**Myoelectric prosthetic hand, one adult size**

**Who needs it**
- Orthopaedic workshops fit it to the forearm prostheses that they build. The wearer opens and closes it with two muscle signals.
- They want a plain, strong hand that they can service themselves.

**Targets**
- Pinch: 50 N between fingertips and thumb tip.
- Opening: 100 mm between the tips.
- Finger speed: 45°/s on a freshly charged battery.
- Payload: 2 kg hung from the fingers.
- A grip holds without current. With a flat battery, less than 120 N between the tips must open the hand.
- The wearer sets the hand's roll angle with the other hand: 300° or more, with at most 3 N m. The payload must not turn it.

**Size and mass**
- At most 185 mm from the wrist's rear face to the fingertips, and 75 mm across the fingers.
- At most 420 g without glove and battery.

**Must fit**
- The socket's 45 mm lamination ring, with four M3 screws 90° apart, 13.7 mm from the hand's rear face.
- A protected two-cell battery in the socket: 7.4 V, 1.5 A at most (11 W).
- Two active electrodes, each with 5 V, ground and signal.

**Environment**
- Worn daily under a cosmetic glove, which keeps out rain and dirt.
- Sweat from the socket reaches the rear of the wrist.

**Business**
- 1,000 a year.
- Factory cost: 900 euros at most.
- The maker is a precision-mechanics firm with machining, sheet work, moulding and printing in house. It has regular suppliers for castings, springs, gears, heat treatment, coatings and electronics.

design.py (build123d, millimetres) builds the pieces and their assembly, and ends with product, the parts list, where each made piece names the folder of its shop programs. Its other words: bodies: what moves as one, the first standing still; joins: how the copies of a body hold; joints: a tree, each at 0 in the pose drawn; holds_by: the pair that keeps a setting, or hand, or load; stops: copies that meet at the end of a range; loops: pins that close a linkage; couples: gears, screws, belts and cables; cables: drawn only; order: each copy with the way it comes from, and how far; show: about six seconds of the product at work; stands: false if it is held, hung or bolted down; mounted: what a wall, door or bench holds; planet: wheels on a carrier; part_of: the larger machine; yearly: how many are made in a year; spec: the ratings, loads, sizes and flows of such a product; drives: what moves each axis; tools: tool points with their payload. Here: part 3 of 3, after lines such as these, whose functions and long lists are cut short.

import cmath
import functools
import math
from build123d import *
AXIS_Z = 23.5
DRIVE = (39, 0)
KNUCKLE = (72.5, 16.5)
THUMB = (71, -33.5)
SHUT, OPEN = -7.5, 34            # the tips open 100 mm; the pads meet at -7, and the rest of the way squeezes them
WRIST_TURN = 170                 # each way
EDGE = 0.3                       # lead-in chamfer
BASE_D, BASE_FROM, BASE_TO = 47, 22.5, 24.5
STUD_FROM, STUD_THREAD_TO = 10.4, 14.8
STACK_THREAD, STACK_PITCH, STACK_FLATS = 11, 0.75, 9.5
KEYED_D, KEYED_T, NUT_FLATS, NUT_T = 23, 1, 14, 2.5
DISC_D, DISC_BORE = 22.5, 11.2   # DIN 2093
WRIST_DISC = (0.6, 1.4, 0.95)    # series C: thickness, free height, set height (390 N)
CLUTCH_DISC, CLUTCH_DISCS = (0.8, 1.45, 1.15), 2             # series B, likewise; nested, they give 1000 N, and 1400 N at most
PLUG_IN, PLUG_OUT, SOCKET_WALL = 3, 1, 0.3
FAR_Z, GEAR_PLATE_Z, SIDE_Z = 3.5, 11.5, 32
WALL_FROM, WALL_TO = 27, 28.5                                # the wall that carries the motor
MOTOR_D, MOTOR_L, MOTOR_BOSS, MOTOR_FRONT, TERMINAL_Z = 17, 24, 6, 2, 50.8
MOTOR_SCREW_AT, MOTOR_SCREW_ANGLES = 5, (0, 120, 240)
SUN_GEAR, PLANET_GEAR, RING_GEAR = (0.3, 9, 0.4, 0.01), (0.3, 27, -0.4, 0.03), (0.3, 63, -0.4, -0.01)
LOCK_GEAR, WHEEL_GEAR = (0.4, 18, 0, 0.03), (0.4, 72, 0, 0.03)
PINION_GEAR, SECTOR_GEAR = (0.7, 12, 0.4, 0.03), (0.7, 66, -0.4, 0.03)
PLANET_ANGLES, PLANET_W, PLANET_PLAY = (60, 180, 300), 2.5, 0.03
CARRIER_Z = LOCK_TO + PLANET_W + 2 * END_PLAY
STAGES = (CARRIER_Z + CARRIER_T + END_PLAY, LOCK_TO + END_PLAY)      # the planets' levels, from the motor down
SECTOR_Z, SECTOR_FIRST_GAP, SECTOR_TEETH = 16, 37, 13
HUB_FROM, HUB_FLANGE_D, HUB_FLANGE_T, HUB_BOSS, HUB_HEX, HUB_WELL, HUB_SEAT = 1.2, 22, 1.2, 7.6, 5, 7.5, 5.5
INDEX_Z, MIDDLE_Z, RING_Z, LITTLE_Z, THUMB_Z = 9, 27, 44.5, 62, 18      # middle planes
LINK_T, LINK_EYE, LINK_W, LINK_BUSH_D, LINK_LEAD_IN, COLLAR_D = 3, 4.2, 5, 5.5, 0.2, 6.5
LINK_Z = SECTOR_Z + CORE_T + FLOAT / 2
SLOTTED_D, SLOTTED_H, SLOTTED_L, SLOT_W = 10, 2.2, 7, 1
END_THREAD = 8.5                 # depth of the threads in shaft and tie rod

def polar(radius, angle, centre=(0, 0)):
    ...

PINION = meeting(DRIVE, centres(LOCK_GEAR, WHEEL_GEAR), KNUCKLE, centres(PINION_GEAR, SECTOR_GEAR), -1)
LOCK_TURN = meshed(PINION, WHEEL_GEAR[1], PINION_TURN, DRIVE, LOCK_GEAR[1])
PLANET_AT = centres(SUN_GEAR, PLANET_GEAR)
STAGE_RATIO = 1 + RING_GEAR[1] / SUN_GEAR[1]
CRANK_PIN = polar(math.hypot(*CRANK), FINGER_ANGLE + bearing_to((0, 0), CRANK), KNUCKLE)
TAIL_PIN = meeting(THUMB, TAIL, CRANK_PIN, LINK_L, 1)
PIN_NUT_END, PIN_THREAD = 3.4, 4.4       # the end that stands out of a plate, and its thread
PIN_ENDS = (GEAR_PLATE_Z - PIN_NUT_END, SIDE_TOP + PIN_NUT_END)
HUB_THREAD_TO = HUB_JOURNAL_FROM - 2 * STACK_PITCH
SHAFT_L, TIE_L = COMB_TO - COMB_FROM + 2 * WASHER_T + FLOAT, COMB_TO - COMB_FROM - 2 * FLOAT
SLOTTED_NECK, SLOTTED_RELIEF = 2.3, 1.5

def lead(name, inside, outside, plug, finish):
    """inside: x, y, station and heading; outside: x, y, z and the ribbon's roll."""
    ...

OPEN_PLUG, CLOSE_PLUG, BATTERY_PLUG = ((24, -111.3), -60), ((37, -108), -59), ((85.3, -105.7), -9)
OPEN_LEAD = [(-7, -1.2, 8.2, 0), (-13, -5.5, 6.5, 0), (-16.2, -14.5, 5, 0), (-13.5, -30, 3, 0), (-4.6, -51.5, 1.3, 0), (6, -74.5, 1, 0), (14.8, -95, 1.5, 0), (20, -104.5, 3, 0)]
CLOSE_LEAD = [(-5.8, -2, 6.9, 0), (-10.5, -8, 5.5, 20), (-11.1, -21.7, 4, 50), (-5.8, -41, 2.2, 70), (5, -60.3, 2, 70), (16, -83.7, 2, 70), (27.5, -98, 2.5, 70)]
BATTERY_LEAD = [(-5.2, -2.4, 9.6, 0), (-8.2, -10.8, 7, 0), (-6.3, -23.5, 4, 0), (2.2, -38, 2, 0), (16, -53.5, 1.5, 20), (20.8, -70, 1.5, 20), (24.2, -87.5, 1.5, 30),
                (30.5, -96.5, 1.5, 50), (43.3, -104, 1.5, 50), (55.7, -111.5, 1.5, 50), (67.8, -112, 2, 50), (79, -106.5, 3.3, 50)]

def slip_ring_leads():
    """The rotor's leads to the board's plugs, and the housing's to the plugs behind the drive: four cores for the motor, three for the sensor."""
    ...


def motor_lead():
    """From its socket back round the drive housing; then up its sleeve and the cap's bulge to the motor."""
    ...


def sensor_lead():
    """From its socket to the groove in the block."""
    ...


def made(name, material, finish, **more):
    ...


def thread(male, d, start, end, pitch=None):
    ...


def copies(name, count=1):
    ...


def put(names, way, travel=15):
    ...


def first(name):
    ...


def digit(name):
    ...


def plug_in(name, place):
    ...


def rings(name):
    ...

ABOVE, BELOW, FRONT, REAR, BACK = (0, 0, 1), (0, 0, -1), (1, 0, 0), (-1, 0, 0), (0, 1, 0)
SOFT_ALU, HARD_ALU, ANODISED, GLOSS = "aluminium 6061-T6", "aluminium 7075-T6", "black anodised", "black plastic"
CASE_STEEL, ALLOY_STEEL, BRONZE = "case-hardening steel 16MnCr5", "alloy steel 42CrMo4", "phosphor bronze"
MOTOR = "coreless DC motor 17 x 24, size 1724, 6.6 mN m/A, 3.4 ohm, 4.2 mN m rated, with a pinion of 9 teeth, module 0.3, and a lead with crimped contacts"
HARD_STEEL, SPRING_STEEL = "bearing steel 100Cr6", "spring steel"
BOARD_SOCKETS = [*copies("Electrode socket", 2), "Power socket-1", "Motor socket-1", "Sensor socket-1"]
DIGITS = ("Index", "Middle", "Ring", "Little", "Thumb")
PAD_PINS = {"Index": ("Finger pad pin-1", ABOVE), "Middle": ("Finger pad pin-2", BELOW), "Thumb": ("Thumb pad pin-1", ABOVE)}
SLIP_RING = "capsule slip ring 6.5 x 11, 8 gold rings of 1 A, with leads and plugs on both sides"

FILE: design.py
# Each planet: its body, its copy, its carrier, its sun and the place of its axis
PLANETS = [(f"planet {3 * stage + k + 1}", f"Planet-{3 * stage + k + 1}", carrier, sun, [*polar(PLANET_AT, LOCK_TURN + angle, DRIVE), STAGES[stage]])
           for stage, (carrier, sun) in enumerate((("carrier", "Motor rotor-1"), ("lock", "Sun-1"))) for k, angle in enumerate(PLANET_ANGLES)]
FINGERTIP, PAYLOAD, PEAK_TORQUE = [138, -36, MIDDLE_Z], 2, 7.5

product = {
    "name": "Myoelectric prosthetic hand",
    "yearly": 1000,
    "part_of": "forearm prosthesis",
    "stands": False,
    "mounted": ["Wrist sleeve-1"],
    "pieces": {
        **made("Wrist sleeve", SOFT_ALU, ANODISED),
        **made("Wrist lid", SOFT_ALU, ANODISED),
        **made("Wrist bush", BRONZE, "bronze"),
        **made("Friction ring", "phenolic laminate", GLOSS),
        **made("Base", HARD_ALU, ANODISED),
        **made("Wrist stud", HARD_ALU, ANODISED, threads=[thread(True, STACK_THREAD, (0, 0, STUD_FROM), (0, 0, STUD_THREAD_TO), STACK_PITCH)]),
        **made("Keyed washer", "stainless steel 304", "stainless steel"),
        **made("Control board", "FR4", "green plastic"),
        **made("Side plate", HARD_ALU, ANODISED),
        **made("Far plate", HARD_ALU, ANODISED),
        **made("Gear plate", HARD_ALU, ANODISED),
        **made("Post", HARD_ALU, ANODISED),
        **made("Bearing block", HARD_ALU, ANODISED),
        **made("Knuckle bush", BRONZE, "bronze"),
        **made("Pinion bush", BRONZE, "bronze"),
        **made("Thumb pin", ALLOY_STEEL, "nickel", threads=[thread(True, 3, (0, 0, z), (0, 0, z + way * PIN_THREAD)) for z, way in zip(PIN_ENDS, (1, -1))]),
        **made("Drive housing", SOFT_ALU, ANODISED),
        **made("Cap", "acetal (POM)", GLOSS),
        # All gears, the back-lock, the clutch, the bearings and the bushes run in lithium-soap grease with a synthetic oil, NLGI 1
        **made("Ring gear", ALLOY_STEEL, "blackened steel"),
        **made("Planet", CASE_STEEL, "blackened steel"),
        **made("Carrier", ALLOY_STEEL, "blackened steel"),
        **made("Sun", CASE_STEEL, "blackened steel"),
        **made("Lock ring", HARD_STEEL, "steel"),
        **made("Lock cam", ALLOY_STEEL, "steel"),
        **made("Lock driver", ALLOY_STEEL, "blackened steel"),
        **made("Lock spring", SPRING_STEEL, "steel", flexible=True),
        **made("Lock shaft", CASE_STEEL, "blackened steel"),
        **made("Wheel", CASE_STEEL, "blackened steel"),
        **made("Clutch hub", ALLOY_STEEL, "blackened steel", threads=[thread(True, STACK_THREAD, (0, 0, HUB_FROM), (0, 0, HUB_THREAD_TO), STACK_PITCH)]),
        **made("Clutch lining", BRONZE, "bronze"),
        **made("Pinion shaft", CASE_STEEL, "blackened steel"),
        **made("Sector", CASE_STEEL, "blackened steel"),
        # The covers are of a hard, wear-resistant TPU, 95 Shore A
        **{name: piece for digit_name in DIGITS for name, piece in (made(f"{digit_name} core", HARD_ALU, ANODISED) | made(f"{digit_name} cover", "TPU", GLOSS)).items()},
        **made("Knuckle shaft", ALLOY_STEEL, "blackened steel", threads=[thread(False, 3, (0, 0, z), (0, 0, abs(z - END_THREAD))) for z in (0, SHAFT_L)]),
        **made("Tie rod", ALLOY_STEEL, "blackened steel", threads=[thread(False, 2.5, (0, 0, z), (0, 0, abs(z - END_THREAD))) for z in (0, TIE_L)]),
        **made("Short sleeve", SOFT_ALU, ANODISED),
        **made("Long sleeve", SOFT_ALU, ANODISED),
        **made("Hub sleeve", SOFT_ALU, ANODISED),
        **made("Knuckle sleeve", SOFT_ALU, ANODISED),
        **made("Brass spacer", "brass C360", "brass"),
        **made("Thrust spacer", "acetal (POM)", "white plastic"),
        **made("Slotted screw", "free-cutting steel 11SMnPb30", "nickel", threads=[thread(True, 3, (0, 0, -SLOTTED_RELIEF), (0, 0, -SLOTTED_L))]),
        **made("Crank pin", ALLOY_STEEL, "blackened steel"),
        **made("Tail pin", ALLOY_STEEL, "blackened steel"),
        **made("Thumb bush", "brass C360", "brass"),
        **made("Link", "stainless steel 304", "stainless steel"),
        **made("Link bush", BRONZE, "bronze"),
        # Every screw and nut is set with medium threadlocker
        **{name: {"bought": size, "finish": "stainless steel"} for name, size in {
            "Stud screw": "ISO10642 M2x5", "Lid screw": "ISO10642 M2x5", "Post screw": "ISO10642 M2.5x8",
            "Ear screw": "ISO7045 M2x8", "Far ear screw": "ISO7045 M2x8", "Block screw": "ISO7045 M1.6x8", "Flange screw": "ISO7045 M1.6x5",
            "Wheel screw": "ISO7045 M3x5", "Tie screw": "ISO7045 M2.5x8", "Ear nut": "ISO4032 M2", "Thumb nut": "ISO4032 M3",
            "Thumb washer": "ISO7089 M3", "Wheel washer": "ISO7089 M3", "Knuckle washer": "ISO7089 M5",
            "Block dowel": "ISO2338 3x6", "Ear dowel": "ISO2338 2.5x6", "Finger pad pin": "ISO2338 2x6", "Thumb pad pin": "ISO2338 2x10"}.items()},
        "Tail screw": {"bought": "ISO7380 M2.5x5", "finish": "blackened steel"},
        "Motor screw": {"bought": "countersunk socket screw M1.6 x 3", "finish": "stainless steel", "material": "stainless steel 304",
                        "threads": [thread(True, 1.6, (0, 0, -1), (0, 0, -3))]},
        **{name: {"bought": "large washer ISO 7093, 2.7 x 8 x 0.8, blackened", "finish": "blackened steel", "material": "stainless steel 304"} for name in ("Tie washer", "Tail washer")},
        **{name: {"bought": f"hardened dowel pin {size}, m6", "finish": "steel", "material": HARD_STEEL} for name, size in {
            "Wrist stop pin": "3 x 6", "Driving pin": "3 x 6", "Carrier pin": "3 x 4", "Sector stop pin": "4 x 8"}.items()},
        # The bearings have radial play C3, of which the inner ring's seat takes half
        **{f"{name} bearing {ring}": {"bought": size, "finish": "steel", "material": HARD_STEEL} for ring in ("outer", "inner") for name, size in {
            "Lock": "flanged ball bearing F685 5x11x3", "Far": "flanged ball bearing F684 4x9x2.5", "Block": "BEARING 684"}.items()},
        **{f"{name} spring": {"bought": f"disc spring DIN 2093 {series} {DISC_D} x {DISC_BORE} x {thick}, {free} high when free", "finish": "blackened steel", "material": SPRING_STEEL}
           for name, series, (thick, free, _) in (("Wrist", "C", WRIST_DISC), ("Clutch", "B", CLUTCH_DISC))},
        **{f"{name} nut": {"bought": "thin nut M11x0.75, 14 across flats, 2.5 high, with a locking patch", "finish": "stainless steel", "material": "stainless steel 304",
                           "threads": [thread(False, STACK_THREAD, (0, 0, 0), (0, 0, NUT_T), STACK_PITCH)]} for name in ("Wrist", "Clutch")},
        "Standoff": {"bought": "hexagon standoff M2 x 5, male and female", "finish": "brass", "material": "brass C360",
                     "threads": [thread(False, 2, (0, 0, 0), (0, 0, 4)), thread(True, 2, (0, 0, 5), (0, 0, 10))]},
        # Each shim is picked from 0.3, 0.4 and 0.5 to suit its plates; all are listed at 0.4
        **{name: {"bought": "PTFE shim 5.1 x 8.5 x 0.4", "finish": "white plastic", "material": "PTFE"} for name in ("Knuckle shim", "Thumb shim")},
        "Grommet": {"bought": "split sealing strain-relief grommet for a 6.5 mm hole and three ribbons, EPDM", "finish": "black rubber", "material": "rubber EPDM"},
        "Lid seal": {"bought": "ORING 39x1", "finish": "black rubber", "material": "rubber NBR"},
        "Slip ring": {"bought": SLIP_RING, "finish": "black plastic", "material": "PC", "grams": 1},
        "Slip ring rotor": {"bought": SLIP_RING, "finish": "brass", "material": "brass C360", "grams": 0.5},
        "Rotor sleeve": {"bought": "silicone tube 2.8 x 1.3, cut to length", "finish": "black rubber", "material": "silicone"},
        **{f"{name} lead {part}": {"bought": f"Molex PicoBlade wire-to-wire connector, {rating}, 1.25 mm, keyed", "finish": "white plastic", "material": "PA6", "grams": 0.1}
           for name, rating in (("Motor", "2 poles, 2.5 A"), ("Sensor", "3 poles")) for part in ("socket", "plug")},

        "Lead sleeve": {"bought": "silicone sleeving 2.2 x 0.3, cut to length", "finish": "black rubber", "material": "silicone"},
        "Motor": {"bought": MOTOR, "finish": "nickel", "material": "steel", "grams": 23,
                  "threads": [thread(False, 1.6, (*polar(MOTOR_SCREW_AT, a), 0), (*polar(MOTOR_SCREW_AT, a), MOTOR_FRONT + 0.2)) for a in MOTOR_SCREW_ANGLES]},
        "Motor rotor": {"bought": MOTOR, "finish": "copper", "material": "copper", "grams": 4},
        "Angle sensor": {"bought": "linear Hall sensor SS49E, 5 V, on a three-core lead with socket", "finish": "black plastic", "material": "bakelite", "grams": 0.1},
        "Magnet": {"bought": "MAGNET 4x3", "finish": "nickel"},
        **{name: {"bought": "Molex PicoBlade connector, 3 poles, 1.25 mm, keyed", "finish": "white plastic", "material": "PA6", "grams": 0.15}
           for name in ("Electrode socket", "Electrode board plug", "Sensor socket", "Sensor board plug")},
        **{name: {"bought": "Molex Pico-Lock connector, 2 poles, 1.5 mm, 3.5 A, keyed", "finish": "white plastic", "material": "PA6", "grams": 0.1} for name in ("Power socket", "Power board plug")},
        **{name: {"bought": "JST SH connector, 4 poles, 1 mm, 1 A a contact, keyed", "finish": "white plastic", "material": "PA6", "grams": 0.1} for name in ("Motor socket", "Motor board plug")},
        "Open electrode plug": {"bought": "latching plug, 3 poles, 2.5 mm, female, in a shrunk sleeve", "finish": "white plastic", "material": "PA6", "grams": 1.2},
        "Close electrode plug": {"bought": "latching plug, 3 poles, 2.5 mm, male, in a shrunk sleeve", "finish": "white plastic", "material": "PA6", "grams": 1},
        "Battery plug": {"bought": "latching plug, 2 poles, 2.5 mm, 3 A, in a shrunk sleeve", "finish": "white plastic", "material": "PA6", "grams": 0.6},
    },
    "bodies": {
        "socket": ["Wrist sleeve-1"],
        "frame": ["Base-1", "Wrist stud-1", *copies("Stud screw", 4), "Wrist stop pin-1", "Keyed washer-1", "Wrist spring-1", "Wrist nut-1",
                  "Slip ring-1", "Motor lead socket-1", "Motor lead plug-1", "Sensor lead socket-1", "Sensor lead plug-1",
                  "Side plate-1", "Gear plate-1", "Far plate-1", *copies("Post", 3), *copies("Post screw", 3), *copies("Ear screw", 2), *copies("Ear nut", 2),
                  *copies("Far ear screw", 2), *copies("Ear dowel", 2), "Bearing block-1", "Block dowel-1", *copies("Block screw", 2), "Angle sensor-1",
                  "Sector stop pin-1", *copies("Knuckle bush", 2), "Pinion bush-1", "Thumb pin-1", *copies("Thumb washer", 2), *copies("Thumb nut", 2),
                  "Drive housing-1", *copies("Flange screw", 4), "Cap-1", "Motor-1", *copies("Motor screw", 3), "Lead sleeve-1", "Ring gear-1", "Lock ring-1",
                  *(rings(name)[0] for name in ("Lock", "Far", "Block"))],
        "rotor": ["Motor rotor-1"],
        "carrier": ["Carrier-1", *copies("Carrier pin", 3), "Sun-1"],
        **{name: [copy] for name, copy, *_ in PLANETS},
        "lock": ["Lock shaft-1", "Lock driver-1", *copies("Driving pin", 3), "Lock cam-1", "Lock spring-1", "Lock bearing inner-1", "Far bearing inner-1"],
        "pinion": ["Pinion shaft-1", "Clutch hub-1", "Wheel-1", *copies("Clutch lining", 2), "Keyed washer-2", *copies("Clutch spring", CLUTCH_DISCS), "Clutch nut-1",
                   "Wheel washer-1", "Wheel screw-1", "Block bearing inner-1"],
        "fingers": ["Sector-1", *(f"{name} {part}-1" for name in DIGITS[:4] for part in ("core", "cover")), "Knuckle shaft-1", "Tie rod-1", *copies("Short sleeve", 2),
                    *copies("Long sleeve", 2), "Knuckle shim-1", "Hub sleeve-1", "Thrust spacer-1", "Knuckle sleeve-1", "Brass spacer-1", *copies("Knuckle washer", 2),
                    *copies("Slotted screw", 2), *copies("Tie washer", 2), *copies("Tie screw", 2), "Crank pin-1", "Magnet-1", *copies("Finger pad pin", 2)],
        "thumb": ["Thumb core-1", "Thumb cover-1", "Thumb pad pin-1", "Thumb bush-1", *copies("Thumb shim", 2), "Tail pin-1", "Tail washer-1", "Tail screw-1"],
        "link": ["Link-1", *copies("Link bush", 2)],
    },
    "joins": [
        *([a, b, "press"] for a, b in [
            ("Wrist bush-1", "Wrist sleeve-1"), ("Wrist stop pin-1", "Base-1"), ("Knuckle bush-1", "Gear plate-1"), ("Knuckle bush-2", "Side plate-1"),
            ("Pinion bush-1", "Gear plate-1"), ("Sector stop pin-1", "Gear plate-1"), ("Block dowel-1", "Bearing block-1"),
            ("Ring gear-1", "Drive housing-1"), ("Lock ring-1", "Drive housing-1"), ("Sun-1", "Carrier-1"),
            ("Lock bearing inner-1", "Lock shaft-1"), ("Far bearing inner-1", "Lock shaft-1"), ("Block bearing inner-1", "Pinion shaft-1"),
            ("Knuckle shaft-1", "Index core-1"), ("Thumb bush-1", "Thumb core-1"), ("Tail pin-1", "Thumb core-1"), *((bush, "Link-1") for bush in copies("Link bush", 2)),
            *((pin, f"{name} core-1") for name, (pin, _) in PAD_PINS.items()), ("Rotor sleeve-1", "Slip ring rotor-1"),
            *((name, "Gear plate-1") for name in copies("Post", 3) + copies("Ear dowel", 2)),
            *((name, "Carrier-1") for name in copies("Carrier pin", 3)), *((name, "Lock driver-1") for name in copies("Driving pin", 3))]),
        *([f"{name} cover-1", f"{name} core-1", "overmould"] for name in DIGITS),
        *([name, "Control board-1", "solder"] for name in BOARD_SOCKETS),
        ["Magnet-1", "Sector-1", "glue"], ["Angle sensor-1", "Bearing block-1", "glue"], ["Slip ring-1", "Wrist stud-1", "glue"],
        ["Motor lead socket-1", "Gear plate-1", "glue"], ["Sensor lead socket-1", "Side plate-1", "glue"],
        ["Cap-1", "Drive housing-1", "snap"], ["Grommet-1", "Wrist lid-1", "snap"],
    ],
    "joints": [
        {"name": "wrist", "type": "hinge", "on": "socket", "moves": "frame", "at": [BASE_FROM, 0, AXIS_Z], "axis": FRONT, "range": [-WRIST_TURN, WRIST_TURN],
         "holds_by": ["Friction ring-1", "Base-1"]},
        {"name": "knuckle", "type": "hinge", "on": "frame", "moves": "fingers", "at": [*KNUCKLE, AXIS_Z], "axis": ABOVE, "range": [SHUT, OPEN]},
        {"name": "thumb", "type": "hinge", "on": "frame", "moves": "thumb", "at": [*THUMB, THUMB_Z], "axis": ABOVE},
        {"name": "link", "type": "hinge", "on": "fingers", "moves": "link", "at": [*CRANK_PIN, LINK_Z + LINK_T / 2], "axis": ABOVE},
        {"name": "pinion", "type": "hinge", "on": "frame", "moves": "pinion", "at": [*PINION, SECTOR_Z], "axis": ABOVE},
        {"name": "lock", "type": "hinge", "on": "frame", "moves": "lock", "at": [*DRIVE, GEAR_PLATE_Z], "axis": ABOVE},
        {"name": "carrier", "type": "hinge", "on": "frame", "moves": "carrier", "at": [*DRIVE, CARRIER_Z], "axis": ABOVE},
        {"name": "rotor", "type": "hinge", "on": "frame", "moves": "rotor", "at": [*DRIVE, WALL_TO], "axis": ABOVE},
        *({"name": name, "type": "hinge", "on": carrier, "moves": name, "at": place, "axis": ABOVE} for name, _, carrier, _, place in PLANETS),
    ],
    "loops": [{"between": ["link", "thumb"], "at": [*TAIL_PIN, LINK_Z + LINK_T / 2], "axis": ABOVE}],
    "couples": [
        {"follows": "pinion", "drive": "knuckle", "ratio": -SECTOR_GEAR[1] / PINION_GEAR[1], "between": ["Pinion shaft-1", "Sector-1"]},
        {"follows": "lock", "drive": "pinion", "ratio": -WHEEL_GEAR[1] / LOCK_GEAR[1], "between": ["Lock shaft-1", "Wheel-1"]},
        {"follows": "carrier", "drive": "lock", "ratio": STAGE_RATIO, "between": ["Sun-1", "Planet-4"], "planet": True},
        {"follows": "rotor", "drive": "carrier", "ratio": STAGE_RATIO, "between": ["Motor rotor-1", "Planet-1"], "planet": True},
        *({"follows": name, "drive": carrier, "ratio": -RING_GEAR[1] / PLANET_GEAR[1], "between": [copy, "Ring gear-1"], "planet": True} for name, copy, carrier, *_ in PLANETS),
    ],
    "stops": [*({"joint": "wrist", "at": side * WRIST_TURN, "between": ["Wrist stop pin-1", "Wrist sleeve-1"]} for side in (-1, 1)),
              {"joint": "knuckle", "at": OPEN, "between": ["Sector-1", "Sector stop pin-1"]},
              *({"joint": "knuckle", "at": SHUT, "between": [f"{name} cover-1", "Thumb cover-1"]} for name in ("Index", "Middle"))],
    # 6.6 mN m per A through 1408:1 at an efficiency of 0.6: rated at 0.6 A; the peak, at 1.4 A, pinches with 50 N; the speed is that on a charged battery.
    # The clutch is greased, run in and set to slip at 2 N m (1000 N at a friction of 0.1), which is 11 N m at the knuckle: without power, 80 N between the tips
    # or a twist of the forearm opens the hand. At a friction of 0.08 to 0.12 it slips at 1.6 to 2.4 N m: a full grip asks 1.5, and the back-lock gets 0.6 at most.
    "drives": [{"joint": "knuckle", "by": ["Motor-1", "Motor rotor-1"], "rated": 3.1, "peak": PEAK_TORQUE, "speed": 45, "brake": True}],
    "tools": [{"on": "Middle cover-1", "at": FINGERTIP, "payload_kg": PAYLOAD}],
    # Supply: 7.4 V, 1.5 A at most, from the socket's protected two-cell battery and its switch; white lead, J1, 2 A fuse F1, reverse-polarity FET Q1.
    # 5 V, 25 mA, from regulator U1, for the controller U2, both electrodes and the angle sensor.
    # Motor (75 uH): bridge U3 (3.7 A) reports its current to U2, which pulses it at 100 kHz, holds the mean to 1.4 A, and ends a grip 0.2 s after the stall.
    # U3's own limit of 1.8 A guards the motor's way: two contacts of J2 and two rings of the slip ring a pole (2 A), black pair.
    # Angle sensor (5 V, ground, signal): J5, three rings, black lead. No wire twists with the wrist. U2 slows the motor 6 degrees before the open stop, and halts it 1 degree before.
    # U2 reads the battery through R7 and R8: under 6.8 V it hums a warning through the motor, and under 6.4 V it only opens.
    # Electrodes (5 V, ground, signal): "open" by the pink lead on J3, "close" by the pale lead on J4. The back-lock takes no current.
    "cables": [
        *lead("open", [(10, -4, 4, 265), (3.8, -12.6, 4.4, 215)], OPEN_LEAD, OPEN_PLUG, "#f2c9b4 plastic"),
        *lead("close", [(-10, -4.5, 2.9, 275), (-8.2, -10.5, 2.9, 305), (-3.4, -14.6, 4.6, 335)], CLOSE_LEAD, CLOSE_PLUG, "#efe4da plastic"),
        *lead("battery", [(0.2, -9.8, 5, 265)], BATTERY_LEAD, BATTERY_PLUG, "#f4e6e8 plastic"),
        *slip_ring_leads(),
        *motor_lead(),
        *sensor_lead(),
    ],
    "order": [
        *(digit(name) for name in DIGITS),       # a cover is moulded round its core, not slid on
        {"group": "thumb with link", "steps": [
            {"put": ["@thumb"]}, put("Thumb bush", ABOVE), put("Tail pin", BELOW),
            {"group": "link", "steps": [first("Link"), put(copies("Link bush", 2), ABOVE)]}, put("@link", ABOVE), put("Tail washer", ABOVE), put("Tail screw", ABOVE)]},
        {"group": "index with shafts", "steps": [
            {"put": ["@index"]}, put("Knuckle shaft", BELOW, 65), put("Tie rod", ABOVE), put(["Knuckle washer-1", "Tie washer-1"], BELOW),
            put(["Slotted screw-1", "Tie screw-1"], BELOW),
            put(["Knuckle shim-1", "Short sleeve-1"], ABOVE, 60)]},
        {"group": "sector", "steps": [first("Sector"), put("Magnet", ABOVE)]},
        {"group": "lock shaft", "steps": [first("Lock shaft"), put(rings("Lock"), ABOVE)]},      # each bearing is pressed by its inner ring, with the shaft backed
        {"group": "clutch", "steps": [           # packed with grease, run in and set on a torque rig
            first("Clutch hub"), put("Clutch lining-1", BELOW), put("Wheel", BELOW), put("Clutch lining-2", BELOW), put("Keyed washer-2", BELOW),
            *(put(name, BELOW) for name in copies("Clutch spring", CLUTCH_DISCS)), put("Clutch nut", BELOW)]},
        {"group": "side plate", "steps": [
            first("Side plate"), put("Knuckle bush-2", BELOW),
            {"group": "block", "steps": [first("Bearing block"), put("Block dowel", ABOVE), put("Angle sensor", BELOW)]},
            put("@block", BELOW), put(copies("Block screw", 2), ABOVE), put("Sensor lead socket", BELOW)]},
        {"group": "drive", "steps": [            # built motor down; the lock ring closes it, and it is tested as a unit by its lead
            first("Drive housing"), put("Ring gear", BELOW), put(["Motor-1", "Motor rotor-1"], ABOVE, 30), put(copies("Motor screw", 3), BELOW),
            put(copies("Planet", 3), BELOW),
            {"group": "carrier", "steps": [first("Carrier"), put(copies("Carrier pin", 3), ABOVE), put("Sun", BELOW)]}, put("@carrier", BELOW),
            put(copies("Planet", 6)[3:], BELOW),
            {"group": "driver", "steps": [first("Lock driver"), put(copies("Driving pin", 3), ABOVE)]}, put("@driver", BELOW), put("Lock cam", BELOW),
            {"group": "lock ring", "steps": [first("Lock ring"), put("Lock spring", ABOVE)]}, put("@lock ring", BELOW), put("Lead sleeve", BELOW, 20)]},
        {"group": "hand", "steps": [
            first("Gear plate"), put(["Knuckle bush-1", "Pinion bush-1", "Sector stop pin-1", *copies("Ear dowel", 2)], ABOVE), put(copies("Post", 3), BELOW),
            put("@lock shaft", BELOW, 20), put("Pinion shaft", ABOVE), put("@clutch", BELOW), put("Wheel washer", BELOW), put("Wheel screw", BELOW),
            put(rings("Far"), BELOW), put("Far plate", BELOW), put(copies("Post screw", 3), BELOW),
            put("Thumb pin", ABOVE), put("Thumb washer-1", BELOW), put("Thumb nut-1", BELOW), put("Thumb shim-1", ABOVE, 30),
            put("@index with shafts", BELOW, 70), put("@sector", ABOVE, 55), put("@thumb with link", ABOVE, 55), put("Thumb shim-2", ABOVE),
            put(["Crank pin-1", "Hub sleeve-1", "Short sleeve-2"], ABOVE, 50), put("@middle", ABOVE, 50), put(["Thrust spacer-1", "Long sleeve-1"], ABOVE, 40),
            put(rings("Block"), ABOVE), put("@side plate", ABOVE, 45), put("Thumb washer-2", ABOVE), put("Thumb nut-2", ABOVE),
            put("@drive", ABOVE, 55), put(copies("Flange screw", 4), ABOVE, 20), put("Cap", ABOVE, 25),
            put("Motor lead socket", BACK),      # the lead is laid round the housing, and its contacts are pushed into the socket
            put("Knuckle sleeve", ABOVE, 35), put("@ring", ABOVE, 30), put(["Brass spacer-1", "Long sleeve-2"], ABOVE, 25), put("@little", ABOVE),
            put(["Knuckle washer-2", "Tie washer-2"], ABOVE), put(["Slotted screw-2", "Tie screw-2"], ABOVE)]},
        {"group": "base", "steps": [first("Base"), put("Wrist stop pin", FRONT), put("Wrist stud", REAR), put(copies("Stud screw", 4), FRONT)]},
        {"group": "board", "steps": [first("Control board"), put(BOARD_SOCKETS, REAR)]},
        first("Wrist sleeve"), put("Wrist bush", REAR, 25), put("Friction ring", FRONT), put("@base", FRONT, 20),
        put("Keyed washer-1", REAR, 20), put("Wrist spring", REAR, 20), put("Wrist nut", REAR, 20),
        # The slip ring's front plugs go through the stud ahead of it; the hand comes in low, and is raised onto its dowels
        put(["Slip ring-1", "Slip ring rotor-1"], REAR, 25), put("Rotor sleeve", REAR),
        {"put": ["@hand"], "path": [[0, 0, -2.5], [20, 0, 0]]}, put(copies("Far ear screw", 2), BELOW), put(copies("Ear screw", 2), ABOVE, 20),
        *({"put": [name], "path": [[0, 0, -3], [0, 15 * side, 0]]} for name, side in zip(copies("Ear nut", 2), (-1, 1))),
        {"put": ["Motor lead plug-1", "Sensor lead plug-1"], "path": [[-PLUG_IN - EDGE, 0, 0], [0, 15, 0]]},
        put("@board", REAR), put(copies("Standoff", 3), REAR),       # the board is varnished, and its sockets are filled with silicone grease
        *(plug_in(name, place) for name, place in zip(["Sensor board plug-1", *copies("Electrode board plug", 2), "Power board plug-1", "Motor board plug-1"],
                                                      ("sensor", "open", "close", "battery", "motor"))),
        # The three outer leads are passed through the lid before they are plugged in. Threadlocker seals its screws, and the grommet is pushed home last
        {"group": "lid", "steps": [first("Wrist lid"), put("Lid seal", FRONT)]}, put("@lid", REAR), put(copies("Lid screw", 3), REAR), put("Grommet", REAR),
        put(["Open electrode plug-1", "Close electrode plug-1", "Battery plug-1"], ABOVE),
    ],
    "show": [{"move": {"knuckle": OPEN}, "seconds": 1.2}, {"move": {"knuckle": SHUT}, "seconds": 1.2}, {"move": {"wrist": -90}, "seconds": 1},
             {"move": {"knuckle": OPEN}, "seconds": 1}, {"move": {"knuckle": 0}, "seconds": 1}, {"move": {"wrist": 0}, "seconds": 1}],
    "spec": {
        "grams": 320,
        "volts": 7.4, "watts": 11,
        "loads": [{"joint": "knuckle", "newton_metres": PEAK_TORQUE},
                  {"on": "Middle cover-1", "newtons": 10 * PAYLOAD, "way": list(FRONT), "at": FINGERTIP}],        # a bag on the fingers
    },
}
